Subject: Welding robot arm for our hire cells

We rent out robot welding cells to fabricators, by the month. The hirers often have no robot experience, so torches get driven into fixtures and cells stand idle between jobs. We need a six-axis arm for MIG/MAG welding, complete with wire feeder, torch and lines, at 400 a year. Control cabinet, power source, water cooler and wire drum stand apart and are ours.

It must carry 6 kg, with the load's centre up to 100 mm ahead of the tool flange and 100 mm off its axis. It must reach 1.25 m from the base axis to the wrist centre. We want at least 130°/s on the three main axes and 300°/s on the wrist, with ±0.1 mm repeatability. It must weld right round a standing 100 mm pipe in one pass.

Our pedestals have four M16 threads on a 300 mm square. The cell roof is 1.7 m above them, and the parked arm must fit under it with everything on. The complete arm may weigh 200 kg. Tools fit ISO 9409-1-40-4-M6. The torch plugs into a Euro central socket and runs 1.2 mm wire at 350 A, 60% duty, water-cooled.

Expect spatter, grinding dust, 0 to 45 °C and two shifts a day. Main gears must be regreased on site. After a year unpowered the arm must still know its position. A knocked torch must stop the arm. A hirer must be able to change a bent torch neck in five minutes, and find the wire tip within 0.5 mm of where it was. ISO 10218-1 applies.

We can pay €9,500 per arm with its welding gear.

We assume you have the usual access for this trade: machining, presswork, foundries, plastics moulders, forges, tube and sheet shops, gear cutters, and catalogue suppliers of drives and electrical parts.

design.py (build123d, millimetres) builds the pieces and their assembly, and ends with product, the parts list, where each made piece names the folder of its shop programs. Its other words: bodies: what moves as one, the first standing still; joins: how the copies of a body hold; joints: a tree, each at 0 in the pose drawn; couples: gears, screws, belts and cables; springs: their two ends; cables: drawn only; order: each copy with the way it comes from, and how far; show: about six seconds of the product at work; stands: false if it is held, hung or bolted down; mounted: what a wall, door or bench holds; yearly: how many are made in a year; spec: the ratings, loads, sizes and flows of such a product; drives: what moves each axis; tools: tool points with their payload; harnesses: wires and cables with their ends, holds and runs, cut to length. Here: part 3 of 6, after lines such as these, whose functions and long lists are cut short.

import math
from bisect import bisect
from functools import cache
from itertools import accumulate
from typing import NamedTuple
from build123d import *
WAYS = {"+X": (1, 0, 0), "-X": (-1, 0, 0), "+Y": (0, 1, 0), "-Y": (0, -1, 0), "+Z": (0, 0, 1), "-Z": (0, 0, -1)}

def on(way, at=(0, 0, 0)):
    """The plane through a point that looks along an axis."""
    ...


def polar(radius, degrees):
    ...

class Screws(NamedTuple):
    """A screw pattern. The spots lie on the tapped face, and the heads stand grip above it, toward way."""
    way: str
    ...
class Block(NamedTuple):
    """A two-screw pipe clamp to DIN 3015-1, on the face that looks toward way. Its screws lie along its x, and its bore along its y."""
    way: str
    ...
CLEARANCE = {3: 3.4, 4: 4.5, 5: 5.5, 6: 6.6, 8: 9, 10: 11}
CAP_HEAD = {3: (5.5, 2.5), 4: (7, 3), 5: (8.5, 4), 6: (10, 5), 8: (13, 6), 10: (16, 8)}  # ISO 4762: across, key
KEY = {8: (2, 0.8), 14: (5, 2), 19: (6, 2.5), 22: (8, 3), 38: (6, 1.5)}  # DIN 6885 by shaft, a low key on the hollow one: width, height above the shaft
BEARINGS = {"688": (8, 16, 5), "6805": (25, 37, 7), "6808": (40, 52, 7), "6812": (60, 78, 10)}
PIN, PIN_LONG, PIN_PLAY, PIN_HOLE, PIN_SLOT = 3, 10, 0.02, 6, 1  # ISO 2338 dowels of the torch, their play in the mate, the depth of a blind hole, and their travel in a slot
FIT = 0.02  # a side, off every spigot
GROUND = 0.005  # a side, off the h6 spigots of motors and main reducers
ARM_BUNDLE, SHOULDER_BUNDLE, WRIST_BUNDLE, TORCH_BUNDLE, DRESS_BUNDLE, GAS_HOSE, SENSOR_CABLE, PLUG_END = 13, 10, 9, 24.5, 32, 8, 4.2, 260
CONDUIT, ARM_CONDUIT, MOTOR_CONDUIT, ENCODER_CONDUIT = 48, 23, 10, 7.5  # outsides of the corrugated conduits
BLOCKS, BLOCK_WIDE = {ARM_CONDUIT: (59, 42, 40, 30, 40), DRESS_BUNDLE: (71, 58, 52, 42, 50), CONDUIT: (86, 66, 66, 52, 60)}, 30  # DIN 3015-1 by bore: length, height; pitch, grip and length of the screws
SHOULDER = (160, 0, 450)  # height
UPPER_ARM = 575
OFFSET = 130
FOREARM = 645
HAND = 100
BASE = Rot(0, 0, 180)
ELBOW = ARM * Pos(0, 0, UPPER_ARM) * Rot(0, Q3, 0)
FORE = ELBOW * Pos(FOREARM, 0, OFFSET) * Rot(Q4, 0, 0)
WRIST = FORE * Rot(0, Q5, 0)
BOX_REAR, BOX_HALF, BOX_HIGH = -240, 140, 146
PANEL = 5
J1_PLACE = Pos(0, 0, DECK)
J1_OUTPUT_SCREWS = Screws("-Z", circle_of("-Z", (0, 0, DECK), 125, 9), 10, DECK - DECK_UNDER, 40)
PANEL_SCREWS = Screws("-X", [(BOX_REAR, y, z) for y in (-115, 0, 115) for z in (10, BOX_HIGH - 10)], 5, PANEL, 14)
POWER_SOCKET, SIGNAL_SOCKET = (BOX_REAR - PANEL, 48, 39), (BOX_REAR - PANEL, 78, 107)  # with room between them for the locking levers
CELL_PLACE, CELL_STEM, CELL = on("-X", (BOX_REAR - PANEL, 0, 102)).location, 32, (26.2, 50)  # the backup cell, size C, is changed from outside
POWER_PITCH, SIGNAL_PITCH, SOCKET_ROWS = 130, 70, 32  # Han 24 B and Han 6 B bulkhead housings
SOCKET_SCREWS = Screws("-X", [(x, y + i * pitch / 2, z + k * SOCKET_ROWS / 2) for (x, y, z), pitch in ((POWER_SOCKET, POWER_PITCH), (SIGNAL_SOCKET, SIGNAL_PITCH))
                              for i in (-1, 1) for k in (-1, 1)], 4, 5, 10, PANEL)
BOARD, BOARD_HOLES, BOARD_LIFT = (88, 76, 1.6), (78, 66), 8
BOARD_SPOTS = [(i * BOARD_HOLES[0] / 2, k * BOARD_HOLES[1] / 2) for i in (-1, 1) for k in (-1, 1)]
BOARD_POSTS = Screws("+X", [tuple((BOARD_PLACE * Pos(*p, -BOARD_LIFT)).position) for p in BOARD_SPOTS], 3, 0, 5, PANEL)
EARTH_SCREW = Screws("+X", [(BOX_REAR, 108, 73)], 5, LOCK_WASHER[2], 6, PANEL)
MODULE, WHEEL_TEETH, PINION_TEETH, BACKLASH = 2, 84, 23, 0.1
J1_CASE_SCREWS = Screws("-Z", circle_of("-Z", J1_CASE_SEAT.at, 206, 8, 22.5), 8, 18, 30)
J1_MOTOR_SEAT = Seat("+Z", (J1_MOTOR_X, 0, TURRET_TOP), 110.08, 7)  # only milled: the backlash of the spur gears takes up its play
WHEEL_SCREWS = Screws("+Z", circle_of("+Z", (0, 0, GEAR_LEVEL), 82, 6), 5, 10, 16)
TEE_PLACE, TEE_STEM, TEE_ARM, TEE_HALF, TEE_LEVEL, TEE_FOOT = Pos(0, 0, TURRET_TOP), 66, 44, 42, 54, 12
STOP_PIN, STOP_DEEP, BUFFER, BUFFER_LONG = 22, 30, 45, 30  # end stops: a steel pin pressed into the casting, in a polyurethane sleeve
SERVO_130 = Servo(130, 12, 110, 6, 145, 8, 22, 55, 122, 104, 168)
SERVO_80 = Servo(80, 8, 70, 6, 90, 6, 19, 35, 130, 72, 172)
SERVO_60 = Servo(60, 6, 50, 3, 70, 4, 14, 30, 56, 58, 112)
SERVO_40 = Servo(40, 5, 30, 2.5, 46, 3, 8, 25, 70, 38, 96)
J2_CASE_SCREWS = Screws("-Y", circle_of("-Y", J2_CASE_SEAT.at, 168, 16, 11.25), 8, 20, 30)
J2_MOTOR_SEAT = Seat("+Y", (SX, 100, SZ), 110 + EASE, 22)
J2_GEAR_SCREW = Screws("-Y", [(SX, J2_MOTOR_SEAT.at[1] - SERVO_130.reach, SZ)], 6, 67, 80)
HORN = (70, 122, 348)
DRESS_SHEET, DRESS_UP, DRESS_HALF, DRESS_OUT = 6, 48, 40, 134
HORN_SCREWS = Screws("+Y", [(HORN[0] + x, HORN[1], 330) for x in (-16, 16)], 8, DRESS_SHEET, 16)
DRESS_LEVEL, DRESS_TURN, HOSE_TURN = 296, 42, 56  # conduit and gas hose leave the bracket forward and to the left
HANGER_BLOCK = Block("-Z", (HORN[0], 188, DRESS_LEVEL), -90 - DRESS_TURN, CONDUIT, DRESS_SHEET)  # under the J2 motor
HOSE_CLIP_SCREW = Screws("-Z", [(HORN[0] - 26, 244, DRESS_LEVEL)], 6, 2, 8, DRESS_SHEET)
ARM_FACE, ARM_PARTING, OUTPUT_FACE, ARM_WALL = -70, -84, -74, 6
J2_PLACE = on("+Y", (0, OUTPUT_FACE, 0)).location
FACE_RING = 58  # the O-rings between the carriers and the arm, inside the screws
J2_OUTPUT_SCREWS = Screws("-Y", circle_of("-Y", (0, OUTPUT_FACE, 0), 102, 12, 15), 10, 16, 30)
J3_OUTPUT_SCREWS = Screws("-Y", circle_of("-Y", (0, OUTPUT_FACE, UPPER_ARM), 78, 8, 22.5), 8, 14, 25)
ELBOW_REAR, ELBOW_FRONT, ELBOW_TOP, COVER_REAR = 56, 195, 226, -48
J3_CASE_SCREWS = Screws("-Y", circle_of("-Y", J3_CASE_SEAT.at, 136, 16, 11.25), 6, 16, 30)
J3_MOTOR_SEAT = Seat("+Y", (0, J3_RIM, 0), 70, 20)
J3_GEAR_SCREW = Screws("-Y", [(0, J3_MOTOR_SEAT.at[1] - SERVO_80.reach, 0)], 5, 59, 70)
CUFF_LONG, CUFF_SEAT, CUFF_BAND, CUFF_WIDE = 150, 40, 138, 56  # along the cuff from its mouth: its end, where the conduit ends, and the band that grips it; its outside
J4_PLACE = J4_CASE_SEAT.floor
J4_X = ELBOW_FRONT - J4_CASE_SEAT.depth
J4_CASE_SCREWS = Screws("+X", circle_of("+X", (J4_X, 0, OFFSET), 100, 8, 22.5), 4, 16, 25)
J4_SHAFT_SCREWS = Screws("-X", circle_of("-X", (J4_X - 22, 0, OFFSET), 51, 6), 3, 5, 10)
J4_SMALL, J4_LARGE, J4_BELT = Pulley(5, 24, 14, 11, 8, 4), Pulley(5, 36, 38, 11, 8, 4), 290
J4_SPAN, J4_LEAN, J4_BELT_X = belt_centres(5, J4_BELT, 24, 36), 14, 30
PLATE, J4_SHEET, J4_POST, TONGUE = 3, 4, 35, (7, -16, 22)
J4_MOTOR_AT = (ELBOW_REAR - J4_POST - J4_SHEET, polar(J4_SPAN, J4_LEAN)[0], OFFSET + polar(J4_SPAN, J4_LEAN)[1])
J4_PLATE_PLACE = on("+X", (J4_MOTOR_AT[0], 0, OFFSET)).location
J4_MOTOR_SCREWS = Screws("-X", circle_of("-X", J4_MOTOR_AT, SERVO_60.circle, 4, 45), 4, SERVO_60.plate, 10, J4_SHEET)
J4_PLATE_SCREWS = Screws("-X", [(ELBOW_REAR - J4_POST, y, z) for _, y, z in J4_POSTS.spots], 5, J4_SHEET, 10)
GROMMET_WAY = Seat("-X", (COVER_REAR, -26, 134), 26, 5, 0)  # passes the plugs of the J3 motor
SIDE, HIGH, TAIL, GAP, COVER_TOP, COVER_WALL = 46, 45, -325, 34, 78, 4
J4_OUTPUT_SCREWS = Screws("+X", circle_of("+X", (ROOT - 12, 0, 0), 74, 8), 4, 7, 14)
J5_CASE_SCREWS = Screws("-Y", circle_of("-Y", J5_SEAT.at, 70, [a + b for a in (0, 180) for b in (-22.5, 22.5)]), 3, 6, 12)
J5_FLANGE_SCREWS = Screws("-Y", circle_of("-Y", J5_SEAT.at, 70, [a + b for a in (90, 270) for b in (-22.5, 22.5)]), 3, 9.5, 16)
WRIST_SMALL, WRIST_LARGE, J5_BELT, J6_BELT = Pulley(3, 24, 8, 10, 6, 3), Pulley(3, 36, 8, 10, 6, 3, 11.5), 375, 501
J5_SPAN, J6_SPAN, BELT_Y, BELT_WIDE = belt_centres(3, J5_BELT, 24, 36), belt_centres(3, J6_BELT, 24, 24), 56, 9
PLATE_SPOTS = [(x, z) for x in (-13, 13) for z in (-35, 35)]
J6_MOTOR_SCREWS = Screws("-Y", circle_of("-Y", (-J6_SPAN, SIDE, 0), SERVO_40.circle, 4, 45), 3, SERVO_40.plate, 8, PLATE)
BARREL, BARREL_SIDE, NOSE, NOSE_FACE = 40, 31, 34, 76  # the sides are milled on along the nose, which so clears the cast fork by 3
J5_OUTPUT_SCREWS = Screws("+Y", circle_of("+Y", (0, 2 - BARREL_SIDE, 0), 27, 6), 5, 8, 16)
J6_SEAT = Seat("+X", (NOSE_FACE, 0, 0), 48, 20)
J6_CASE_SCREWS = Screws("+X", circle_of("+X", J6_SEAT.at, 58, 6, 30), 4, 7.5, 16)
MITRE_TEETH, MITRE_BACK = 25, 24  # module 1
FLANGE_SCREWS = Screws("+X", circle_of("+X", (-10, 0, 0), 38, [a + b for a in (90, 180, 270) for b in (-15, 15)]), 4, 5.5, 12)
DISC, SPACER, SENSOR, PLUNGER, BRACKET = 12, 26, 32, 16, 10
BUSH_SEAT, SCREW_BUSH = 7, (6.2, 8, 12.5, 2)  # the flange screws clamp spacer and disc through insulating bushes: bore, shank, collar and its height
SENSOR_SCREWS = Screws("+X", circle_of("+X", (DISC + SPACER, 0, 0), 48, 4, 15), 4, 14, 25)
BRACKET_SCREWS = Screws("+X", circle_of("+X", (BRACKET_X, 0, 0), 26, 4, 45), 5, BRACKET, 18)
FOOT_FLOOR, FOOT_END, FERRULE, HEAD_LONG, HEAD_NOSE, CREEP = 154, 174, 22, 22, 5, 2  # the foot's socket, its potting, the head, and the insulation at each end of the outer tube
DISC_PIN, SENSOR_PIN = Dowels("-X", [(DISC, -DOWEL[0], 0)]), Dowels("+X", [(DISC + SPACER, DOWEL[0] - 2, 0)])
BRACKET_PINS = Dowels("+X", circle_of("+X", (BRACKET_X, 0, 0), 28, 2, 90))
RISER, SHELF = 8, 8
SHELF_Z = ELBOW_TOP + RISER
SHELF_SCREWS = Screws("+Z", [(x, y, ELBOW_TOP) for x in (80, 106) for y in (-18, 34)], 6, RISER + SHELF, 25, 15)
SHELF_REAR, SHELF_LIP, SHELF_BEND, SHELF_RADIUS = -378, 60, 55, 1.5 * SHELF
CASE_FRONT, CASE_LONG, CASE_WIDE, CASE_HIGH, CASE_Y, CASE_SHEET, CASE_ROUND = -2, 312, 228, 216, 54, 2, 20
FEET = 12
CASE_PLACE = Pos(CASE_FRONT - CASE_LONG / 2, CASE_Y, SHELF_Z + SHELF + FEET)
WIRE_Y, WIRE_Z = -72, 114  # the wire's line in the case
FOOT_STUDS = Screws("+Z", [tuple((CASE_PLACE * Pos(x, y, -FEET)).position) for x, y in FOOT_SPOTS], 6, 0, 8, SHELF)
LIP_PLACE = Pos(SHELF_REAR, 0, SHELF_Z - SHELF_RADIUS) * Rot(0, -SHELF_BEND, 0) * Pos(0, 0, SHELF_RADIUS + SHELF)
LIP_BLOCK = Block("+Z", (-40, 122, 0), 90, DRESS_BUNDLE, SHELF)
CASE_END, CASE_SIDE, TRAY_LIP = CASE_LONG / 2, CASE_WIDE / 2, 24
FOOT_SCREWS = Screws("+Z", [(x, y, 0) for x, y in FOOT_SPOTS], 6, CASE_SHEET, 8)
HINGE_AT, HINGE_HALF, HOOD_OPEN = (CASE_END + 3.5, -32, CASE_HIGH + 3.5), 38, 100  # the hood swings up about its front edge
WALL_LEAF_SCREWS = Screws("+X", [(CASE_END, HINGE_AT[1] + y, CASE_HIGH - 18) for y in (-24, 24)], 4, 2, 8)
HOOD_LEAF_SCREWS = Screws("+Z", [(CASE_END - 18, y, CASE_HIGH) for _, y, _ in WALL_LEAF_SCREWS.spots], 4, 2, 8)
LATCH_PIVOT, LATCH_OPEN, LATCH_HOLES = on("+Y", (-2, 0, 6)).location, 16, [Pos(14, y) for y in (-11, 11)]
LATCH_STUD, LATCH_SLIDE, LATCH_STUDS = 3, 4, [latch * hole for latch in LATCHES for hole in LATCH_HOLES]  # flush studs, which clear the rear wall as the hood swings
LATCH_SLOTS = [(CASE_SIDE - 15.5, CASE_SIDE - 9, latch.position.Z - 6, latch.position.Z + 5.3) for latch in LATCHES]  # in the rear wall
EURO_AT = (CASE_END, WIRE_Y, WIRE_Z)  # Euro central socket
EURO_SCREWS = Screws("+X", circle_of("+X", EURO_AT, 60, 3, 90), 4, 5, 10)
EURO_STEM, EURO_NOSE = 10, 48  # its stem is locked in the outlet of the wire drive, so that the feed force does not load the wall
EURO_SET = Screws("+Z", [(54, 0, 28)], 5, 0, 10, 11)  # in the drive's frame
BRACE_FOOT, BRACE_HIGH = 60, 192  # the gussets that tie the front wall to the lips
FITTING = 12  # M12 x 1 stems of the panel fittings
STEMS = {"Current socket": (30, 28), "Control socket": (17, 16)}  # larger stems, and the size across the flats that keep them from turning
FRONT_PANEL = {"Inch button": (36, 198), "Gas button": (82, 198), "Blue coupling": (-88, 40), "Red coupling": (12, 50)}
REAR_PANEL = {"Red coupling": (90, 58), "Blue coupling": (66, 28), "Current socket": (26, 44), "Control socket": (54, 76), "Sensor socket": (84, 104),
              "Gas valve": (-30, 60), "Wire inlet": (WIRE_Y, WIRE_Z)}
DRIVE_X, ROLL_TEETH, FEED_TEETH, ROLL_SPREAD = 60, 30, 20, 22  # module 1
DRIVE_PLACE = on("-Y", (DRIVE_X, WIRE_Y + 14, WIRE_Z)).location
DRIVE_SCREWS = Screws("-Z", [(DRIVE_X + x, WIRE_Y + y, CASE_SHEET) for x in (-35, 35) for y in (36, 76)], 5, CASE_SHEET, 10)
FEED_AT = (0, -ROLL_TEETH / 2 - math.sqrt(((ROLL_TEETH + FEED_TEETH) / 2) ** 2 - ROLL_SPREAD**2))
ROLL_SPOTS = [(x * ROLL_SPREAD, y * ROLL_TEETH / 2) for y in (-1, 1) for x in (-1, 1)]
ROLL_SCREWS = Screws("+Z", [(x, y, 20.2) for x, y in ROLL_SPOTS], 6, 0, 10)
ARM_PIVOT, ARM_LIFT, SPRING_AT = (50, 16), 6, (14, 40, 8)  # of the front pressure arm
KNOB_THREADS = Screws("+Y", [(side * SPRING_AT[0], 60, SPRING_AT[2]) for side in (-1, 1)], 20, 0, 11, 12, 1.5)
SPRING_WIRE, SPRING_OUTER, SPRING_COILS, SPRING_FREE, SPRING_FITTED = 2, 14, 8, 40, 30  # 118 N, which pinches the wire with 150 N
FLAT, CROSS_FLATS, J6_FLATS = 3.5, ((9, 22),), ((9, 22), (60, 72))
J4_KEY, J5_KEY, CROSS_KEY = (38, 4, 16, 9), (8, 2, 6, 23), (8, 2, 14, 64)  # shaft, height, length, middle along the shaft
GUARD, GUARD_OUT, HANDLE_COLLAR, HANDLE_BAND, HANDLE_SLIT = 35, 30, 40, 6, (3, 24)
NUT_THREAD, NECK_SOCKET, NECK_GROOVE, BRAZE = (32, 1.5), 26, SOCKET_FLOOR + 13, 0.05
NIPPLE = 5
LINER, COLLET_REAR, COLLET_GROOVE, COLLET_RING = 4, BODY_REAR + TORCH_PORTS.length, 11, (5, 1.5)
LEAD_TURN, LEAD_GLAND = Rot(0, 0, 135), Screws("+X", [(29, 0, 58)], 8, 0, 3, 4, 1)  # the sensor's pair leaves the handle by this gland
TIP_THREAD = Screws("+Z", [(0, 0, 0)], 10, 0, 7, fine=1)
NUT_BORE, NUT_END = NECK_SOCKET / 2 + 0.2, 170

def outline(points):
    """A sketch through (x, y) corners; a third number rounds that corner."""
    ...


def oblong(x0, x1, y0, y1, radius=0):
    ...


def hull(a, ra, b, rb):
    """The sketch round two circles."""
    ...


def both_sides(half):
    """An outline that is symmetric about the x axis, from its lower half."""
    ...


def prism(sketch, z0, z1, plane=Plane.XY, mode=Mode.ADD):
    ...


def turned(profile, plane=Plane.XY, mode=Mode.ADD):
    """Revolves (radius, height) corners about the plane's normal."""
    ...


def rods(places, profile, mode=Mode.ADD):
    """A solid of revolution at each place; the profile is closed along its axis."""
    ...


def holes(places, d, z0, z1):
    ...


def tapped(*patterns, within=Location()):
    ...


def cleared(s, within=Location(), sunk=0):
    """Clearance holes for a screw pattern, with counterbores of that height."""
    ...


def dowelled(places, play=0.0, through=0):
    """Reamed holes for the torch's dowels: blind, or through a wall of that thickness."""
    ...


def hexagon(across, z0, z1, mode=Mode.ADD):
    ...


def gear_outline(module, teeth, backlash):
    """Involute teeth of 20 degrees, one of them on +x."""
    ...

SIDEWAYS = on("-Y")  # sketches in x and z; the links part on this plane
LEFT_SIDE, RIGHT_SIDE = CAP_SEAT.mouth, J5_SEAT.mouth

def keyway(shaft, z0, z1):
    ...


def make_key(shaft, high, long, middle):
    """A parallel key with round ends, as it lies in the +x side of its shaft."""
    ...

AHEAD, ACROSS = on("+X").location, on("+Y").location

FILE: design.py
# ======== Sheet metal
PANEL_PLACE = on("-X", (BOX_REAR, 0, BOX_HIGH / 2)).location


def cut_outs(sketch, places, thickness):
    for place in places:
        prism(Pos(place.position.X, place.position.Y) * sketch, 0, thickness, mode=Mode.SUBTRACT)


def make_connector_plate():
    with BuildPart() as plate:
        prism(oblong(4 - BOX_HALF, BOX_HALF - 4, 2 - BOX_HIGH / 2, BOX_HIGH / 2 - 2, 5), 0, PANEL)
        for at, pitch in ((POWER_SOCKET, POWER_PITCH), (SIGNAL_SOCKET, SIGNAL_PITCH)):
            cut_outs(oblong(9 - pitch / 2, pitch / 2 - 9, -17.5, 17.5, 2), [PANEL_PLACE.inverse() * Pos(at)], PANEL)
        holes([PANEL_PLACE.inverse() * CELL_PLACE], CELL_STEM + 0.3, -PANEL, 0)
        cleared(PANEL_SCREWS, PANEL_PLACE)
        tapped(SOCKET_SCREWS, BOARD_POSTS, EARTH_SCREW, within=PANEL_PLACE)
    return plate.part


def make_j4_motor_plate():
    t, (half, root, long) = J4_SHEET, TONGUE
    with BuildPart() as plate:
        into = J4_PLATE_PLACE.inverse()
        prism(outline([(-half, root), (-half, -28, 3), (16, -28, 3), (20, -22, 3), (40, -22, 3), (42, -35, 5), (62, -35, 5), (72, -15, 5), (98, -15, 8), (98, 46, 8), (78, 69, 6),
                       (33, 65, 5), (33, 0, 5), (14, root, 3), (half, root)]), 0, t)
        holes([into * on("+X", J4_MOTOR_AT).location], SERVO_60.pilot + 0.3, 0, t)
        cut_outs(hull(polar(-2, J4_LEAN), 2.75, polar(2, J4_LEAN), 2.75), J4_PLATE_SCREWS.places(into), t)  # slots to tension the belt
        tapped(J4_MOTOR_SCREWS, within=J4_PLATE_PLACE)
        tongue = [(root - 1, 0), (root + t, 0, t), (root + t, -long), (root + 2 * t, -long), (root + 2 * t, t, 2 * t), (root - 1, t)]
        prism(outline(tongue), -half, half, Plane.YZ)  # holds the wrist cables on the J4 axis
    return plate.part


def make_wrist_motor_plate():
    with BuildPart() as plate:
        prism(oblong(-23, 23, -40, 40, 4), 0, PLATE)
        holes([Pos()], SERVO_40.pilot + 0.3, 0, PLATE)
        cut_outs(hull((-2, 0), 2.25, (2, 0), 2.25), [Pos(p) for p in PLATE_SPOTS], PLATE)  # slots to tension the belt
        tapped(J6_MOTOR_SCREWS, within=on("+Y", (-J6_SPAN, SIDE, 0)).location)
    return plate.part


DRESS_PLACE = Pos(HORN[0], HORN[1], DRESS_LEVEL)
DRESS_FLAT = [(-DRESS_HALF, 2 * DRESS_SHEET), (-DRESS_HALF, DRESS_OUT, 12), (-10, DRESS_OUT, 12), (DRESS_HALF, 70, 20), (DRESS_HALF, 2 * DRESS_SHEET)]


def bent_up(x0, x1, high):
    t = DRESS_SHEET
    prism(outline([(2 * t + 1, 0), (2 * t + 1, t), (t, t, t), (t, high), (0, high), (0, 0, 2 * t)]), x0, x1, Plane.YZ)


def make_dress_bracket():
    with BuildPart() as bracket:
        prism(outline(DRESS_FLAT), 0, DRESS_SHEET)
        bent_up(-DRESS_HALF, DRESS_HALF, DRESS_UP)
        cleared(HORN_SCREWS, DRESS_PLACE)
        tapped(HANGER_BLOCK.screws, HOSE_CLIP_SCREW, within=DRESS_PLACE)
    return bracket.part


RISER_PLACE, SHELF_PLACE = Pos(0, 0, ELBOW_TOP), Pos(0, 0, SHELF_Z)
SHELF_RIGHT, SHELF_LEFT = CASE_Y - CASE_SIDE, CASE_Y + CASE_SIDE
SHELF_FLAT = [(SHELF_REAR, SHELF_RIGHT), (60, SHELF_RIGHT, 20), (118, -32, 6), (118, 60, 6), (20, SHELF_LEFT, 20), (SHELF_REAR, SHELF_LEFT)]
SHELF_WINDOW = (-262, -56, 10, 98, 20)


def make_feeder_riser():
    with BuildPart() as riser:
        prism(oblong(-10, 118, -32, 60, 6), 0, RISER)
        cleared(SHELF_SCREWS, RISER_PLACE)
    return riser.part


def make_feeder_plate():
    with BuildPart() as plate:
        prism(outline(SHELF_FLAT), 0, SHELF)
        edge = plate.faces().sort_by(Axis.X)[0]
        hinge = Axis((SHELF_REAR, 0, -SHELF_RADIUS), (0, -1, 0))
        revolve(edge, hinge, SHELF_BEND)
        extrude(edge.rotate(hinge, SHELF_BEND), SHELF_LIP)
        prism(oblong(*SHELF_WINDOW), 0, SHELF, mode=Mode.SUBTRACT)
        cleared(SHELF_SCREWS, SHELF_PLACE)
        tapped(FOOT_STUDS, within=SHELF_PLACE)
        tapped(LIP_BLOCK.screws, within=LIP_PLACE.inverse() * SHELF_PLACE)
    return plate.part


def channel(half, high, radius):
    """The section of a sheet bent to a U, by its outside."""
    t = CASE_SHEET
    return outline([(-half, high), (-half, 0, radius), (half, 0, radius), (half, high), (half - t, high), (half - t, t, radius - t), (t - half, t, radius - t), (t - half, high)])


def front_panel(name):
    return on("+X", (CASE_END, *FRONT_PANEL[name])).location


def rear_panel(name):
    return on("-X", (-CASE_END, *REAR_PANEL[name])).location


FITTING_NAMES, FITTINGS = [*FRONT_PANEL, *REAR_PANEL], [*map(front_panel, FRONT_PANEL), *map(rear_panel, REAR_PANEL)]
WALL_HALF, WALL_HIGH, WALL_ROUND, FLOOR_HALF = CASE_SIDE - 2.4, CASE_HIGH - 2.4, CASE_ROUND - 2, CASE_SIDE - 3 * CASE_SHEET
CLINCH_HOLE, EURO_HOLE, LIP_HALF = 5.4, 39, CASE_END - 10
CLINCH_SEATS = [place for s in (WALL_LEAF_SCREWS, EURO_SCREWS) for place in s.places(rise=0)]


def stem_outline(name, play=0.0):
    d, across = STEMS.get(name, (FITTING, 2 * FITTING))
    with BuildSketch(mode=Mode.PRIVATE) as sketch:
        Circle((d + play) / 2)
        Rectangle(across + play, 2 * d, mode=Mode.INTERSECT)
    return sketch.sketch


def make_feeder_tray():
    t = CASE_SHEET
    with BuildPart() as tray:
        prism(channel(CASE_END, WALL_HIGH, 2 * t), -WALL_HALF, WALL_HALF, SIDEWAYS)
        wall = [(FLOOR_HALF, 0), (FLOOR_HALF, TRAY_LIP + 2), (WALL_HALF, TRAY_LIP + 2), (WALL_HALF, WALL_HIGH, WALL_ROUND)]
        prism(outline(wall + [(-p[0], *p[1:]) for p in wall[::-1]]), -CASE_END, CASE_END, Plane.YZ, Mode.INTERSECT)
        prism(channel(CASE_SIDE - t, TRAY_LIP, 2 * t), -LIP_HALF, LIP_HALF, Plane.YZ)
        for name, place in zip(FITTING_NAMES, FITTINGS):
            prism(stem_outline(name, 0.3), -t, 0, Plane(place), Mode.SUBTRACT)
        for slot in LATCH_SLOTS:
            prism(oblong(*slot), -CASE_END, t - CASE_END, Plane.YZ, Mode.SUBTRACT)
        holes([on("+X", EURO_AT).location], EURO_HOLE, -t, 0)
        holes(CLINCH_SEATS, CLINCH_HOLE, -t, 0)
        cleared(FOOT_SCREWS)
        cleared(DRIVE_SCREWS)
    return tray.part


def make_tray_gusset():
    """Its x runs forward to the inside of the front wall, and its y up from the underside of the tray."""
    with BuildPart() as gusset:
        low = 3 * CASE_SHEET
        prism(outline([(0, low), (0, BRACE_HIGH), (-8, BRACE_HIGH, 3), (-BRACE_FOOT, TRAY_LIP + 4, 3), (-BRACE_FOOT, low, 3)]), 0, CASE_SHEET)
    return gusset.part


def make_feeder_hood():
    with BuildPart() as hood:
        prism(Pos(0, CASE_HIGH) * Rot(0, 0, 180) * channel(CASE_SIDE, CASE_HIGH - CASE_SHEET, CASE_ROUND), -CASE_END, CASE_END, Plane.YZ)
        holes(HOOD_LEAF_SCREWS.places(rise=0), CLINCH_HOLE, -CASE_SHEET, 0)
        holes(LATCH_STUDS, LATCH_STUD, -CASE_SHEET, 0)
    return hood.part


def make_backup_board():
    with BuildPart() as board:
        prism(oblong(-BOARD[0] / 2, BOARD[0] / 2, -BOARD[1] / 2, BOARD[1] / 2), 0, BOARD[2])
        holes([Pos(p) for p in BOARD_SPOTS], 3.2, 0, BOARD[2])
    return board.part


# ======== Bought units
def motor_sockets(m):
    """The mouths of the power and the encoder socket."""
    if m.flange >= 80:
        return on("+X", (m.flange / 2 + 16, 0, 22 - m.stack)).location, on("+X", (m.cap / 2 + 14, 0, 20 - m.length)).location
    return tuple(on("+Y", (m.flange / 2 + 4.2, 7, z - m.stack)).location for z in (30, 12))


@cache
def make_motor(m):
    """Stator, brake and encoder in their case; the flange's face is z = 0 and the shaft points up."""
    with BuildPart() as motor:
        half, relief = m.flange / 2, CAP_HEAD[m.screw][0] / 2 + 1.5
        prism(oblong(-half, half, -half, half, m.flange / 12), -m.stack, 0)
        with BuildSketch(Plane.XY.offset(-m.plate)):
            with PolarLocations(m.circle / 2 + 2 * relief, 4, 45):
                RectangleRounded(6 * relief, 3.4 * relief, 0.9 * relief)
        extrude(amount=-m.stack, mode=Mode.SUBTRACT)
        turned([(0, -m.length), (m.cap / 2 - 1, -m.length, m.cap / 12), (m.cap / 2, -m.stack), (0, -m.stack)])
        groove = seal_groove(m.pilot, 3, GROUND) if m.flange >= 80 else []
        rods([Pos()], [(m.pilot / 2 - GROUND, 0), *groove, (m.pilot / 2 - GROUND, m.lip - 0.5), (m.pilot / 2 - 0.5, m.lip)])
        rods([Pos()], [(0.27 * m.flange, -0.7 * m.stack), (0.27 * m.flange, -m.plate), (m.shaft / 2 + 0.1, -m.plate), (m.shaft / 2 + 0.1, m.lip)], Mode.SUBTRACT)
        holes(PolarLocations(m.circle / 2, 4, 45).locations, CLEARANCE[m.screw], -m.plate, 0)
        for mouth, d in zip(motor_sockets(m), (23, 17) if m.flange > 80 else (17, 12)):
            if m.flange >= 80:
                rods([mouth], [(d / 2 + 3, -18), (d / 2 + 3, -12), (d / 2, -12), (d / 2, 0)])
            else:
                prism(oblong(-4.5, 4.2, -7.5, 7.5, 1), -14, 0, Plane(mouth))
    return motor.part


def shaft_end(m):
    return Screws("+Z", [(0, 0, m.reach)], 6 if m.shaft > 20 else 5, 0, 14)


@cache
def make_rotor(m):
    with BuildPart() as rotor:
        r, core = m.shaft / 2 - 0.01, 0.27 * m.flange - 0.5
        rods([Pos()], [(core, 0.2 - 0.7 * m.stack), (core, -m.plate - 0.2), (r, -m.plate - 0.2), (r, m.reach - 0.5), (r - 0.5, m.reach)])
        (wide, high), geared = KEY[m.shaft], m.flange >= 80
        prism(oblong(0, m.shaft / 2 + high, 0.01 - wide / 2, wide / 2 - 0.01), *((m.lip + 6, m.reach - 3) if geared else (m.lip + 1.5, m.reach)))
        if geared:
            tapped(shaft_end(m))
    return rotor.part


def seal_groove(d, z, fit=FIT):
    """The corners of a groove for a 2 mm O-ring in a spigot."""
    return [(d / 2 - fit, z - 1.3), (d / 2 - 1.6, z - 1.3), (d / 2 - 1.6, z + 1.3), (d / 2 - fit, z + 1.3)]


@cache
def make_o_ring(bore):
    with BuildPart() as ring:
        Torus(round(bore) / 2 - 0.6, 1)
    return ring.part


def make_face_ring(bore=FACE_RING, cord=2):
    with BuildPart() as ring:
        Torus((bore + cord) / 2, cord / 2)
    return ring.part


def unit_part(profile, within=Location(), clear=None, tap=None, sunk=0):
    """A round part of a bought unit, with the holes of its screw patterns."""
    with BuildPart() as part:
        turned(profile)
        if clear:
            cleared(clear, within, sunk)
        if tap:
            tapped(tap, within=within)
    return part.part


J2_CASE_PLACE, J3_OUTPUT_PLACE = Pos(SHOULDER) * J2_PLACE, Pos(0, 0, UPPER_ARM) * J2_PLACE
J4_OUTPUT_PLACE, J5_PLACE, J6_OUTPUT_PLACE = on("+X", (J4_X - FOREARM, 0, 0)).location, RIGHT_SIDE, on("+X", (NOSE_FACE - HAND, 0, 0)).location


def make_j1_reducer():
    case = [(75.2, 8), (91, 8), (91, 30), (111, 30), (111, 48), (91 - GROUND, 48), *seal_groove(182, 55, GROUND), (91 - GROUND, 61), (90, 62), (75.2, 62)]
    output = [(27, 1), (27.6, 0), (74.5, 0), (75 - GROUND, 0.5), (75 - GROUND, 60), (56, 60), (56, 54), (37.2, 54), (37.2, 12), (27, 12)]
    centre = [(27, 12.2), (37, 12.2), (37, 60.2), (48, 60.2), (48, 72), (30 - FIT, 72), (30 - FIT, 75), (27, 75)]
    with BuildPart() as carrier:
        turned(output)
        holes(PolarLocations(45, 3).locations, 10, 0, 60)  # the open bores of its three crankshafts, which pass the grease
        tapped(J1_OUTPUT_SCREWS, within=J1_PLACE)
    return unit_part(case, J1_PLACE, J1_CASE_SCREWS), carrier.part, unit_part(centre, J1_PLACE, tap=WHEEL_SCREWS)


def input_gear(m, screw, stem, sleeve, face):
    """The input gear of a cycloidal reducer, bored and keyed for the motor whose flange lies at face."""
    end = face - m.reach
    with BuildPart() as gear:
        r = CLEARANCE[screw.size] / 2
        turned([(r, end - screw.grip), (stem, end - screw.grip), (stem, end - 28), (sleeve, end - 20), (sleeve, face - 9), (m.shaft / 2, face - 9), (m.shaft / 2, end), (r, end)])
        keyway(m.shaft, end, face)
    return gear.part


def make_j2_reducer():
    case = [(65.2, 8), (77, 8), (77, 22), (91.5, 22), (91.5, 42), (77 - GROUND, 42), *seal_groove(154, 49, GROUND), (77 - GROUND, 60), (76, 61), (65.2, 61)]
    output = [(9.5, 0), (64.5, 0), (65 - GROUND, 0.5), (65 - GROUND, 71.5), (9.5, 71.5)]
    return (unit_part(case, J2_CASE_PLACE, J2_CASE_SCREWS), unit_part(output, J2_PLACE, tap=J2_OUTPUT_SCREWS),
            input_gear(SERVO_130, J2_GEAR_SCREW, 9, 18, J2_MOTOR_SEAT.at[1] - OUTPUT_FACE))


def make_j3_reducer():
    case = [(50.2, 7), (61, 7), (61, 18), (73, 18), (73, 34), (62 - GROUND, 34), *seal_groove(124, 41, GROUND), (62 - GROUND, 51), (61, 52), (50.2, 52)]
    output = [(7.5, 0), (49.5, 0), (50 - GROUND, 0.5), (50 - GROUND, 55), (7.5, 55)]
    return (unit_part(case, J2_PLACE, J3_CASE_SCREWS), unit_part(output, J3_OUTPUT_PLACE, tap=J3_OUTPUT_SCREWS),
            input_gear(SERVO_80, J3_GEAR_SCREW, 7, 15, J3_MOTOR_SEAT.at[1] - OUTPUT_FACE))


def make_j4_reducer():
    case = [(19.2, -12), (38, -12), (38, 0), (54.5, 0), (55 - GROUND, 0.5), (55 - GROUND, 16), (42.7, 16), (42.7, 3), (34, 3), (34, -8), (19.2, -8)]
    output = [(32.5, 3.2), (42.5 - FIT, 3.2), (42.5 - FIT, 31.5), (42, 32), (19.2, 32), (19.2, 18), (32.5, 18)]
    wave = [(18, -22), (29, -22), (29, -13), (19, -13), (19, 6), (32, 6), (32, 16), (19, 16), (19, 30), (14.75, 30), (14.75, -19.5), (18, -19.5)]
    return unit_part(case, J4_PLACE, J4_CASE_SCREWS), unit_part(output, J4_OUTPUT_PLACE, tap=J4_OUTPUT_SCREWS), unit_part(wave, J4_PLACE, tap=J4_SHAFT_SCREWS)


def make_j5_reducer():
    case = [(22.2, -11), (30.5, -11), (31 - FIT, -10.5), (31 - FIT, 0), (39, 0), (39, 6), (26, 6), (26, -5), (22.2, -5)]
    output = [(0, -17), (21.5, -17), (22 - FIT, -16.5), (22 - FIT, -4.8), (25.5, -4.8), (25.5, 4), (24, 4), (24, -3), (0, -3)]
    with BuildPart() as wave:
        rods([Pos()], [(23.5, -2), (23.5, 4), (5, 4), (5, 4.5), (3.99, 4.5), (3.99, 26.2), (3.7, 26.5)])
        add(make_key(*J5_KEY), mode=Mode.SUBTRACT)
    ring = J5_CASE_SCREWS._replace(spots=J5_CASE_SCREWS.spots + J5_FLANGE_SCREWS.spots)
    return unit_part(case, J5_PLACE, ring), unit_part(output, J5_PLACE, tap=J5_OUTPUT_SCREWS), wave.part


def make_j6_reducer():
    case = [(9.2, -16), (23.5, -16), (24 - FIT, -15.5), (24 - FIT, 0), (NOSE, 0), (NOSE, 11), (NOSE - 1, 12), (23.2, 12), (23.2, 2), (20, 2), (20, -13), (9.2, -13)]
    output = [(0, 2), (18, 2), (18, -12), (19.5, -12), (19.5, 2.2), (23, 2.2), (23, 14), (10, 14), (10, 11.5), (0, 11.5)]
    with BuildPart() as wave:
        turned([(4, -15.5), (9, -15.5), (9, -12), (17.5, -12), (17.5, -5), (4, -5)])
        prism(oblong(FLAT + FIT, 5, -3, 3), -15.5, -5)
    return unit_part(case, J6_SEAT.mouth, J6_CASE_SCREWS, sunk=5), unit_part(output, J6_OUTPUT_PLACE, tap=FLANGE_SCREWS), wave.part


MITRE_SET = Screws("+X", [(9.5, 0, 18)], 4, 0, 5, 6.5)


def make_mitre_gear():
    """The apex of its pitch cone is the origin, and one tooth lies on +x."""
    cone = MITRE_TEETH / math.sqrt(2)
    flank = [(-1.6, 1), (-0.6, 0.9), (0, 0.73), (1, 0.3)]
    ends = [Wire.make_polygon([Vector(h, w, cone).rotate(Axis.Y, 45) * f for h, w in both_sides([(h, -w) for h, w in flank])]) for f in (1, 0.7)]
    with BuildPart() as gear:
        turned([(4, 9.5), (7.75, 9.5), (11.7, 13.5), (10.5, 14.7), (9.5, 14.7), (9.5, 22), (5.2, 22), (5.2, MITRE_BACK), (4, MITRE_BACK)])
        with PolarLocations(0, MITRE_TEETH):
            add(Solid.make_loft(ends, ruled=True))
        tapped(MITRE_SET)
    return gear.part


def make_belt(first, second, span):
    """The belt's back, as it lies on the tips of two pulleys."""
    with BuildPart() as belt:  # without its teeth
        back = 0.4 * first.pitch
        prism(hull((0, 0), first.tip + back, (span, 0), second.tip + back), 0, BELT_WIDE)
        prism(hull((0, 0), first.tip + FIT, (span, 0), second.tip + FIT), 0, BELT_WIDE, mode=Mode.SUBTRACT)
    return belt.part


def make_bearing(name):
    bore, outside, wide = BEARINGS[name]
    land = bore / 2 + 0.16 * (outside - bore)
    return (unit_part([(bore / 2, 0), (land, 0), (land, wide), (bore / 2, wide)]),
            unit_part([(land + 0.2, 0), (outside / 2, 0), (outside / 2, wide), (land + 0.2, wide)]))


def make_washer(bore, outside, thick):
    return unit_part([(bore / 2, 0), (outside / 2, 0), (outside / 2, thick), (bore / 2, thick)])


def make_lip_seal():
    return unit_part([(34, 0), (34, 8), (26, 8), (26, 4), (24.8, 2), (26, 0.5), (28, 0.5), (28, 6), (32, 6), (32, 0)])


def make_slim_seal(bore, outside):
    """A lip seal 4 wide, its lip toward z = 0."""
    r, rim = bore / 2, outside / 2
    return unit_part([(rim, 0), (rim, 4), (r + 0.4, 4), (r + 0.4, 2.5), (r - 0.15, 1.2), (r + 0.4, 0.4), (r + 1.2, 0.4), (r + 1.2, 3), (rim - 1, 3), (rim - 1, 0)])


@cache
def make_screw(size, length):
    head, key = CAP_HEAD[size]
    with BuildPart() as screw:
        rods([Pos()], [(size / 2 - 0.4, -length), (size / 2, 0.4 - length), (size / 2, 0), (head / 2, 0), (head / 2, 0.9 * size), (0.45 * head, size)])
        hexagon(key, 0.45 * size, size, Mode.SUBTRACT)
    return screw.part


@cache
def make_set_screw(size, length):
    with BuildPart() as screw:
        rods([Pos()], [(size / 2 - 0.4, -length), (size / 2, 0.4 - length), (size / 2, 0)])
        hexagon(size / 2, -size / 2, 0, Mode.SUBTRACT)
    return screw.part


def make_grease_plug():
    with BuildPart() as plug:
        rods([Pos()], [(4.5, -8), (5, -7.5), (5, 0), (7, 0), (7, 3)])
        hexagon(5, -2, 3, Mode.SUBTRACT)
    return plug.part


def make_post(stud, length, screw):
    """A hexagon spacer with a stud below and a tapped hole above."""
    with BuildPart() as post:
        hexagon({3: 5.5, 5: 8, 6: 10, 8: 13}[stud.size], 0, length)
        rods([Pos()], [(stud.size / 2, -stud.length), (stud.size / 2, 0)])
        holes([Pos()], stud.size, length - screw.thread, length)
    return post.part


def make_insulating_foot():
    return unit_part([(0, -FOOT_STUDS.length), (3, -FOOT_STUDS.length), (3, 0), (12, 0), (12, FEET), (3, FEET), (3, FEET - 8), (0, FEET - 8)])


def make_buffer():
    return unit_part([(STOP_PIN / 2, 0), (BUFFER / 2, 0, 2), (BUFFER / 2, BUFFER_LONG, 2), (STOP_PIN / 2, BUFFER_LONG)])


def clip_eye(bore):
    """Where the bundle lies in a P-clip; it runs along y."""
    return Pos(bore / 2 + 9.5, 0, bore / 2 + 2.5)


@cache
def make_clip(bore):
    with BuildPart() as clip:
        eye = clip_eye(bore) * Rot(90, 0, 0)
        prism(oblong(-7, eye.position.X, -7, 7), 0, 2)
        rods([eye], [(bore / 2 + 2.2, -7), (bore / 2 + 2.2, 7)])
        holes([eye], bore, -7, 7)
        holes([Pos()], CLEARANCE[6], 0, 2)
    return clip.part


@cache
def make_block(bore):
    """Both halves as one; the screws close the gap between them"""
    long, high, *_ = BLOCKS[bore]
    block = Block("+Z", (0, 0, 0), 0, bore)
    with BuildPart() as clamp:
        prism(oblong(-long / 2, long / 2, -BLOCK_WIDE / 2, BLOCK_WIDE / 2, 5), 0, high)
        prism(oblong(1 - long / 2, long / 2, -BLOCK_WIDE, BLOCK_WIDE), high / 2 - 0.4, high / 2 + 0.4, mode=Mode.SUBTRACT)
        holes([block.eye * Rot(90, 0, 0)], bore, -BLOCK_WIDE, BLOCK_WIDE)
        cleared(block.screws, sunk=high)
    return clamp.part


def make_band(bore, wide):
    """A worm-drive hose clip, its housing toward -x."""
    with BuildPart() as band:
        r = bore / 2
        rods([Pos()], [(r + 0.8, -wide / 2), (r + 0.8, wide / 2)])
        prism(oblong(-r - 9, 2 - r, -8, 8, 2), -wide / 2, wide / 2)
        rods([on("+Y", (-r - 5, 0, 0)).location], [(3.5, 0), (3.5, 14)])
        holes([Pos()], bore, -wide, wide)
    return band.part


def make_tie(bore, wide):
    """A cable tie, its head toward -y."""
    with BuildPart() as tie:
        r = bore / 2
        rods([Pos()], [(r + 1.4, -wide / 2), (r + 1.4, wide / 2)])
        prism(oblong(-4, 4, -r - 6, -r, 1), -wide / 2 - 1, wide / 2 + 1)
        holes([Pos()], bore, -wide, wide)
    return tie.part


def make_conduit_cuff():
    """The conduit ends inside it, and its mouth flares where the lines come out."""
    r, bore = CUFF_WIDE / 2, CONDUIT / 2
    return unit_part([(r - 1, 0), (r + 2, 0, 1), (r, CUFF_SEAT), (r, CUFF_LONG, 2), (bore + 1, CUFF_LONG), (bore, CUFF_LONG - 4), (bore, CUFF_SEAT - 2), (20, CUFF_SEAT - 10)])


GLAND_GRIP, GLAND_END = 16, 24
# The conduits in the tee's left gland and in the elbow's grommet, by the motor's (m) or encoder's (e) plug that they lead to: place and outside
SHOULDER_WAYS = {"m1": (-5.3, 0, MOTOR_CONDUIT), "e1": (0, -7.6, ENCODER_CONDUIT), "m2": (5.3, 0, MOTOR_CONDUIT), "e2": (0, 7.6, ENCODER_CONDUIT)}
GROMMET_WAYS = {"m3": (-4.5, 0, MOTOR_CONDUIT), "e3": (5.5, 0, ENCODER_CONDUIT)}


def make_gland(throat, *ways):
    """The wires pass its throat, and its seal closes on the conduits."""
    with BuildPart() as gland:
        rods([Pos()], [(16, -10), (16, 8), (17, 8), (17, 20), (14, GLAND_END)])
        hexagon(36, 0, 6)
        holes([Pos()], throat, -10, 8)
        for x, y, d in ways:
            holes([Pos(x, y)], d, 8, GLAND_END)
    return gland.part


def make_lead_gland():
    with BuildPart() as gland:
        rods([Pos()], [(4, -LEAD_GLAND.length), (4, 4), (5.5, 4), (5.5, 9), (4, 11)])
        hexagon(11, 0, 3)
        holes([Pos()], SENSOR_CABLE, -LEAD_GLAND.length, 11)
    return gland.part


def make_cable_guard():
    """A shoulder on each side of the handle's collar keeps it in; its mouth flares at the cable's least radius."""
    r, bore = GUARD / 2, TORCH_BUNDLE / 2
    return unit_part([(bore + 4, -GUARD_OUT), (r + 3, -GUARD_OUT, 1), (r + 2, 0), (r + 0.2, 0), (r + 0.2, 15), (r + 2, 20), (bore + 2, 20), (bore, 14), (bore, -GUARD_OUT / 2, 110)])


def make_neck_ring():
    foot, ferrule = NECK_SOCKET / 2 - 0.2, FERRULE / 2 - 0.2
    return unit_part([(foot, NUT_END), (17, NUT_END), (15, FOOT_END + 2), (ferrule, FOOT_END + 2), (ferrule, FOOT_END), (foot, FOOT_END)])


def make_liner_collet():
    z = COLLET_GROOVE
    return unit_part([(LINER / 2, 0), (4.4, 0), (4.4, 4), (3.95, 4), (3.95, z - 1), (2.8, z - 1), (2.8, z + 1), (3.95, z + 1), (3.95, z + 3), (3, z + 4), (LINER / 2, z + 4)])


def make_grommet():
    r = GROMMET_WAY.d / 2
    with BuildPart() as grommet:
        rods([Pos()], [(r, -6), (r + 1, -4.5), (r + 1, -4), (r, -4), (r, 0), (r + 2, 0), (r + 2, 2)])
        for x, y, d in GROMMET_WAYS.values():
            holes([Pos(x, y)], d, -6, 2)
    return grommet.part


def make_cell_holder():
    """The tube that goes through the plate, its screw cap, and the cell."""
    r, (d, long) = CELL_STEM / 2, CELL
    floor = 16 - long
    return (unit_part([(0, floor - 4), (r, floor - 4), (r, 0), (r + 4, 0), (r + 4, 3), (r, 3), (r, 12), (d / 2 + 0.2, 12), (d / 2 + 0.2, floor), (0, floor)]),
            unit_part([(r, 3), (r + 3, 3), (r + 3, 19, 2), (0, 19), (0, 16), (r, 16)]), unit_part([(0, floor), (d / 2, floor), (d / 2, 16), (0, 16)]))


def make_base_socket(pitch):
    with BuildPart() as socket:
        half = pitch / 2
        prism(oblong(-half - 5, half + 5, -21.5, 21.5, 4), 0, 5)
        prism(oblong(6 - half, half - 6, -20, 20, 5), 5, 28)
        prism(oblong(9 - half, half - 9, -17, 17, 2), 16, 28, mode=Mode.SUBTRACT)
        prism(oblong(9.5 - half, half - 9.5, -17, 17, 2), -12, 0)
        rods([on(way, (x, y, 18)).location for way, y in (("+Y", 19), ("-Y", -19)) for x in (-half / 2, half / 2)], [(3, 0), (3, 3.5)])  # locking pins
        holes(GridLocations(pitch, SOCKET_ROWS, 2, 2).locations, CLEARANCE[4], 0, 5)
    return socket.part


def make_shock_sensor():
    """Its body, and the sprung plunger that carries the torch."""
    place = AHEAD * Pos(0, 0, DISC + SPACER)
    with BuildPart() as body:
        turned([(0, -3), (12 - FIT, -3), (12 - FIT, 0), (33, 0), (37, 6), (37, SENSOR, 4), (19, SENSOR), (19, 20), (0, 20)])
        cleared(SENSOR_SCREWS, place, sunk=20)
        rods([on("-Y", (0, -30, 10)).location], [(4, 0), (4, 12)])  # M8 socket
        dowelled(SENSOR_PIN.places(place.inverse(), mate=True), PIN_PLAY)
    with BuildPart() as plunger:
        top = SENSOR + PLUNGER
        turned([(0, 20), (19, 20), (19, top - 1), (18, top), (0, top)])
        tapped(BRACKET_SCREWS, within=place)
        dowelled(BRACKET_PINS.places(place.inverse()))
    return body.part, plunger.part


def make_dowel(d, length):
    return unit_part([(0, 0), (d / 2, 0), (d / 2, length), (0, length)])

def make_screw_bush():
    bore, shank, collar, high = SCREW_BUSH
    return unit_part([(bore / 2, 0.2 - BUSH_SEAT), (shank / 2, 0.2 - BUSH_SEAT), (shank / 2, 0), (collar / 2, 0), (collar / 2, high), (bore / 2, high)])


def make_nipple(port):
    with BuildPart() as nipple:
        hexagon(port.size + 2, 0, NIPPLE)
        rods([Pos()], [(port.size / 2, -port.length), (port.size / 2, 0)])
        holes([Pos()], 4.5, -port.length, NIPPLE)
    return nipple.part


def make_tip_holder():
    with BuildPart() as holder:
        turned([(3, -TIP_THREAD.length), (5, -TIP_THREAD.length), (5, 0), (8, 0), (8, 14), (5.5, 16), (5.5, 32), (3, 32), (3, 23), (2.1, 23), (2.1, 22.5), (3, 20.5)])
        holes([Rot(0, 0, 60 * k) * on("+X", (0, 0, 19)).location for k in range(3)], 2, -6, 6)  # six gas outlets
    return holder.part


def make_contact_tip():
    return unit_part([(0.7, 25), (3, 25), (3, 32), (4, 32), (4, 54), (2.5, 60), (0.7, 60)])


def make_gas_nozzle():
    return unit_part([(8, 0), (11, 0), (12, 2), (12, 28), (13, 29), (13, 35), (12, 36), (9, 62), (7.5, 62), (10, 36), (10, 14), (8, 14)])


def panel_fitting(outside, inside=(), bore=0):
    """A part on an M12 x 1 stem through the wall: its profile outside and, behind the nut, inside."""
    with BuildPart() as fitting:
        rods([Pos()], [*inside, (FITTING / 2, -12), (FITTING / 2, 0), *outside])
        if bore:
            holes([Pos()], bore, -160, 60)
    return fitting.part


def make_button():
    return panel_fitting([(12, 0), (12, 5), (9.5, 6), (9.5, 10), (8, 12)], [(5, -22), (5, -12)])


def make_coupling():
    return panel_fitting([(17, 0), (17, 3), (10, 3), (10, 10), (12, 10), (12, 26), (9, 28)], [(4, -24), (4, -12)], 5)


def make_current_socket():
    """The brass contact, and the insulator that carries it through the wall and past the nut."""
    with BuildPart() as insulator:
        prism(stem_outline("Current socket"), -16, 0)
        rods([Pos()], [(20, 0), (20, 18), (17, 22)])
        holes([Pos()], 20, -16, 22)
    return unit_part([(0, -24), (6, -24), (6, -16), (10, -16), (10, 22), (0, 22)]), insulator.part


def make_control_socket():
    with BuildPart() as socket:
        prism(stem_outline("Control socket"), -12, 0)
        rods([Pos()], [(12, 0), (12, 3), (8.5, 3), (8.5, 14)])
    return socket.part


def make_sensor_socket():
    return panel_fitting([(9, 0), (9, 3), (6, 3), (6, 12)])


def make_wire_inlet():
    return panel_fitting([(9, 0), (9, 16), (6, 22)], [(3, -156), (3, -12)], 2)


def make_gas_valve():
    with BuildPart() as valve:
        add(panel_fitting([(10, 0), (10, 34), (4, 34), (4, 46)], [(4, -22), (4, -12)], 3))
        prism(oblong(-13, 13, 5, 31, 3), 8, 40, on("-Y"))  # coil
    return valve.part


def make_nut(size, across, high):
    with BuildPart() as nut:
        hexagon(across, 0, high)
        holes([Pos()], size, 0, high)
    return nut.part


def make_clinch_nut():
    return unit_part([(2, -0.9), (CLINCH_HOLE / 2, -0.9), (CLINCH_HOLE / 2, 0), (3.95, 0), (3.95, 2), (2, 2)])


def make_latch():
    """The foot of a sprung catch, and its rocker, whose bevelled tooth snaps into the rear wall; a thumb on the tail frees it."""
    with BuildPart() as foot:
        prism(oblong(6, 23, -15, 15, 3), 0, 2)
        for y in (-7.2, 5.2):
            prism(outline([(12, 0), (12, 3), (1, 10, 2), (-6, 10, 3), (-6, 0, 2)]), y, y + 2, SIDEWAYS)
        rods([LATCH_PIVOT], [(1.5, -6), (1.5, 6)])
        cut_outs(hull((0, 0), CLEARANCE[LATCH_STUD] / 2, (LATCH_SLIDE, 0), CLEARANCE[LATCH_STUD] / 2), LATCH_HOLES, 2)
    with BuildPart() as rocker:
        prism(outline([(22, 8.8), (22, 11.5, 1), (-5, 11.5, 4), (-5, -14, 2), (-0.3, -14), (-0.3, 2.5), (5, 8.8)]), -5, 5, SIDEWAYS)
        prism(outline([(-1, -5), (3, -5), (3, -1), (-0.3, 5), (-1, 5)]), -14, -10)
        holes([LATCH_PIVOT], 3.1, -6, 6)
    return foot.part, rocker.part


def make_hood_hinge():
    """The leaf on the front wall, with the outer knuckles and the pin, and the leaf on the hood."""
    (x, y, z), axis, half = HINGE_AT, on("+Y", HINGE_AT).location, HINGE_HALF
    with BuildPart() as fixed:
        prism(oblong(y - half, y + half, CASE_HIGH - 26, CASE_HIGH - 2.5, 2), CASE_END, CASE_END + 2, Plane.YZ)
        for a, b in ((-half, -half / 2), (half / 2, half)):
            prism(oblong(CASE_END + 0.5, x + 2, y + a, y + b), CASE_HIGH - 6, z)
            rods([axis], [(4, a), (4, b)])
        rods([axis], [(2, -half), (2, half)])
        cleared(WALL_LEAF_SCREWS)
    with BuildPart() as moving:
        middle = half / 2 - 0.1
        prism(oblong(CASE_END - 26, CASE_END - 2, y - half, y + half, 2), CASE_HIGH, CASE_HIGH + 2)
        prism(oblong(CASE_END - 6, x, y - middle, y + middle), CASE_HIGH + 0.5, z + 1)
        rods([axis], [(4, -middle), (4, middle)])
        holes([axis], 4.1, -half, half)
        cleared(HOOD_LEAF_SCREWS)
    return fixed.part, moving.part


def make_euro_socket():
    """The brass body, and the insulating flange whose collar lines the hole in the wall."""
    r, groove = EURO_STEM / 2 - 0.05, DRIVE_X + EURO_SET.spots[0][0] - CASE_END
    body = [(1.5, -EURO_NOSE), (r - 1, -EURO_NOSE), (r, 1 - EURO_NOSE), (r, groove - 2.6), (4, groove - 2.6), (4, groove + 2.6), (r, groove + 2.6), (r, -30),
            (14, -30), (14, 5), (16.5, 5), (16.5, 24), (1.5, 24)]
    return unit_part(body), unit_part([(14, -8), (19, -8), (19, 0), (36, 0), (36, 5), (21, 5), (21, 10), (17, 10), (17, 5), (14, 5)], on("+X", EURO_AT).location, EURO_SCREWS)


def make_torch_plug():
    """The plug's nut and shell, and the long taper that keeps the cable straight over the forearm's root."""
    bore = TORCH_BUNDLE / 2
    return unit_part([(16.5, 11), (27, 11, 2), (27, 40, 3), (24, 42), (24, 80), (19, 110), (bore + 2.5, PLUG_END, 1), (bore, PLUG_END), (bore, PLUG_END - 30), (16, 100),
                      (1.5, 100), (1.5, 24), (16.5, 24)])


SPRINGS = [on("+Y", (side * SPRING_AT[0], *SPRING_AT[1:])).location for side in (-1, 1)]
KNOBS = [place * Pos(0, 0, SPRING_FITTED) for place in SPRINGS]


def axle_screws(*rolls):
    return ROLL_SCREWS._replace(spots=[ROLL_SCREWS.spots[k] for k in rolls])


def make_pressure_arm(side):
    """It carries an upper roll; without wire its heel rests on the frame."""
    with BuildPart() as arm:
        top = SPRING_AT[1]
        prism(outline([(14, 4), (28, 4), (40, 9), (57, 9, 6), (57, top, 12), (5, top), (5, 30)]), -5.8, 0)
        prism(outline([(42, 9, 3), (57, 9, 6), (57, top, 12), (5, top), (5, 33), (42, 33, 6)]), 0, 20)
        rods([Pos(ROLL_SPOTS[3])], [(3.95, 0), (3.95, 20.2)])
        rods(SPRINGS[1:], [(4.5, 0), (4, 3)])
        holes([Pos(ARM_PIVOT)], 8, -6, 20)
        tapped(axle_screws(3))
        if side < 0:
            mirror(about=Plane.YZ, mode=Mode.REPLACE)
    return arm.part


def make_pressure_spring():
    return make_washer(SPRING_OUTER - 2 * SPRING_WIRE, SPRING_OUTER, SPRING_FITTED)


def make_pressure_knob():
    """A cup over the spring, screwed into the bridge."""
    return unit_part([(8, -21), (10, -21), (10, -4), (13, -4), (13, 7, 2), (0, 7), (0, 0), (8, 0)])


def make_wire_drive():
    """The frame with its gear motor, guides, lower axles and the bridge for the pressure knobs; the motor's pinion; a geared roll."""
    with BuildPart() as frame:
        floor = CASE_SHEET - WIRE_Z
        prism(oblong(-58, 58, floor, 60, 4), -14, -6)
        prism(oblong(-58, 58, floor, 4, 4), -6, 0)
        prism(oblong(-48, 48, floor, floor + 14), -72, -9)
        rods([Pos(FEED_AT)], [(22, -150), (22, -132), (31.5, -132), (31.5, -48), (38, -48), (38, -9)])
        rods([Pos(p) for p in ROLL_SPOTS[:2]], [(3.95, 0), (3.95, 20.2)])
        for x in (-ARM_PIVOT[0], ARM_PIVOT[0]):
            prism(oblong(x - 8, x + 8, -8, 4, 2), 0, 22)
            rods([Pos(x, ARM_PIVOT[1])], [(3.97, -6), (3.97, 20.2), (6, 20.2), (6, 22)])
        prism(oblong(-30, 30, 48, 60), -6, 23)
        wire, wall = on("+X", (0, 0, 14)).location, CASE_END - DRIVE_X
        prism(oblong(42, wall - 31, -22, 8, 2), -14, EURO_SET.spots[0][2])  # outlet
        holes([wire], EURO_STEM, wall - EURO_NOSE - 1, wall)
        holes([wire], 2, -60, 60)
        holes([Pos(FEED_AT)], 10.1, -40, 0)
        tapped(DRIVE_SCREWS, within=DRIVE_PLACE)
        tapped(axle_screws(0, 1), KNOB_THREADS, EURO_SET)
    with BuildPart() as pinion:
        prism(gear_outline(1, FEED_TEETH, BACKLASH), 0.2, 8)
        rods([Pos()], [(5, -39.8), (5, 1)])
    with BuildPart() as roll:
        prism(gear_outline(1, ROLL_TEETH, BACKLASH), 0.2, 8)
        rods([Pos()], [(12, 8), (12, 9), (14.9, 9), (14.9, 13.5), (14.4, 14), (14.9, 14.5), (14.9, 20)])  # the wire lifts the upper roll by 0.5
        holes([Pos()], 8, 0, 20)
    return frame.part, pinion.part, roll.part


# ======== Places
def facing(at, shaft, side):
    """The place of a motor or pulley by the way its shaft and its socket or flat point."""
    return Plane(at, x_dir=WAYS[side], z_dir=WAYS[shaft]).location


def meshed(first, turn, teeth, second, its_teeth):
    """How far the gear at second is turned to mesh with the one at first."""
    toward = math.degrees(math.atan2(second[1] - first[1], second[0] - first[0]))
    return toward + 180 + 180 / its_teeth + (toward - turn) * teeth / its_teeth


def on_key(place, p):
    """The place of a pulley's set screw, its tip on the key."""
    return place * on("+X", (p.bore / 2 + KEY[p.bore][1] + 8, 0, p.width + p.hub / 2)).location


CASE, LIP, TEE = ELBOW * CASE_PLACE, ELBOW * LIP_PLACE, BASE * TEE_PLACE
MOTORS = {1: (BASE * facing(J1_MOTOR_SEAT.at, "-Z", "+Y"), SERVO_130), 2: (BASE * facing(J2_MOTOR_SEAT.at, "-Y", "-X"), SERVO_130),
          3: (ELBOW * facing(J3_MOTOR_SEAT.at, "-Y", "-X"), SERVO_80), 4: (ELBOW * facing(J4_MOTOR_AT, "+X", "+Z"), SERVO_60),
          5: (FORE * facing((-J5_SPAN, -SIDE, 0), "-Y", "+Z"), SERVO_40), 6: (FORE * facing((-J6_SPAN, SIDE, 0), "+Y", "-Z"), SERVO_40)}
J4_MOTOR_PULLEY = MOTORS[4][0] * Pos(0, 0, J4_BELT_X - J4_MOTOR_AT[0])
J4_PULLEY = ELBOW * facing((J4_BELT_X + J4_LARGE.width, 0, OFFSET), "-X", "+Y")
J5_PULLEY = FORE * on("-Y", (0, -BELT_Y, 0)).location
WRIST_PULLEYS = [*(MOTORS[k][0] * Pos(0, 0, BELT_Y + WRIST_SMALL.width - SIDE) * Rot(180, 0, 0) for k in (5, 6)), WRIST * on("+Y", (0, BELT_Y, 0)).location]
MITRES = [WRIST * ACROSS, WRIST * AHEAD * Rot(0, 0, 180)]
SHAFT_BEARINGS = [MITRES[k] * Pos(0, 0, z) for k, z in ((0, 24), (0, 43), (1, 24), (1, 53))]
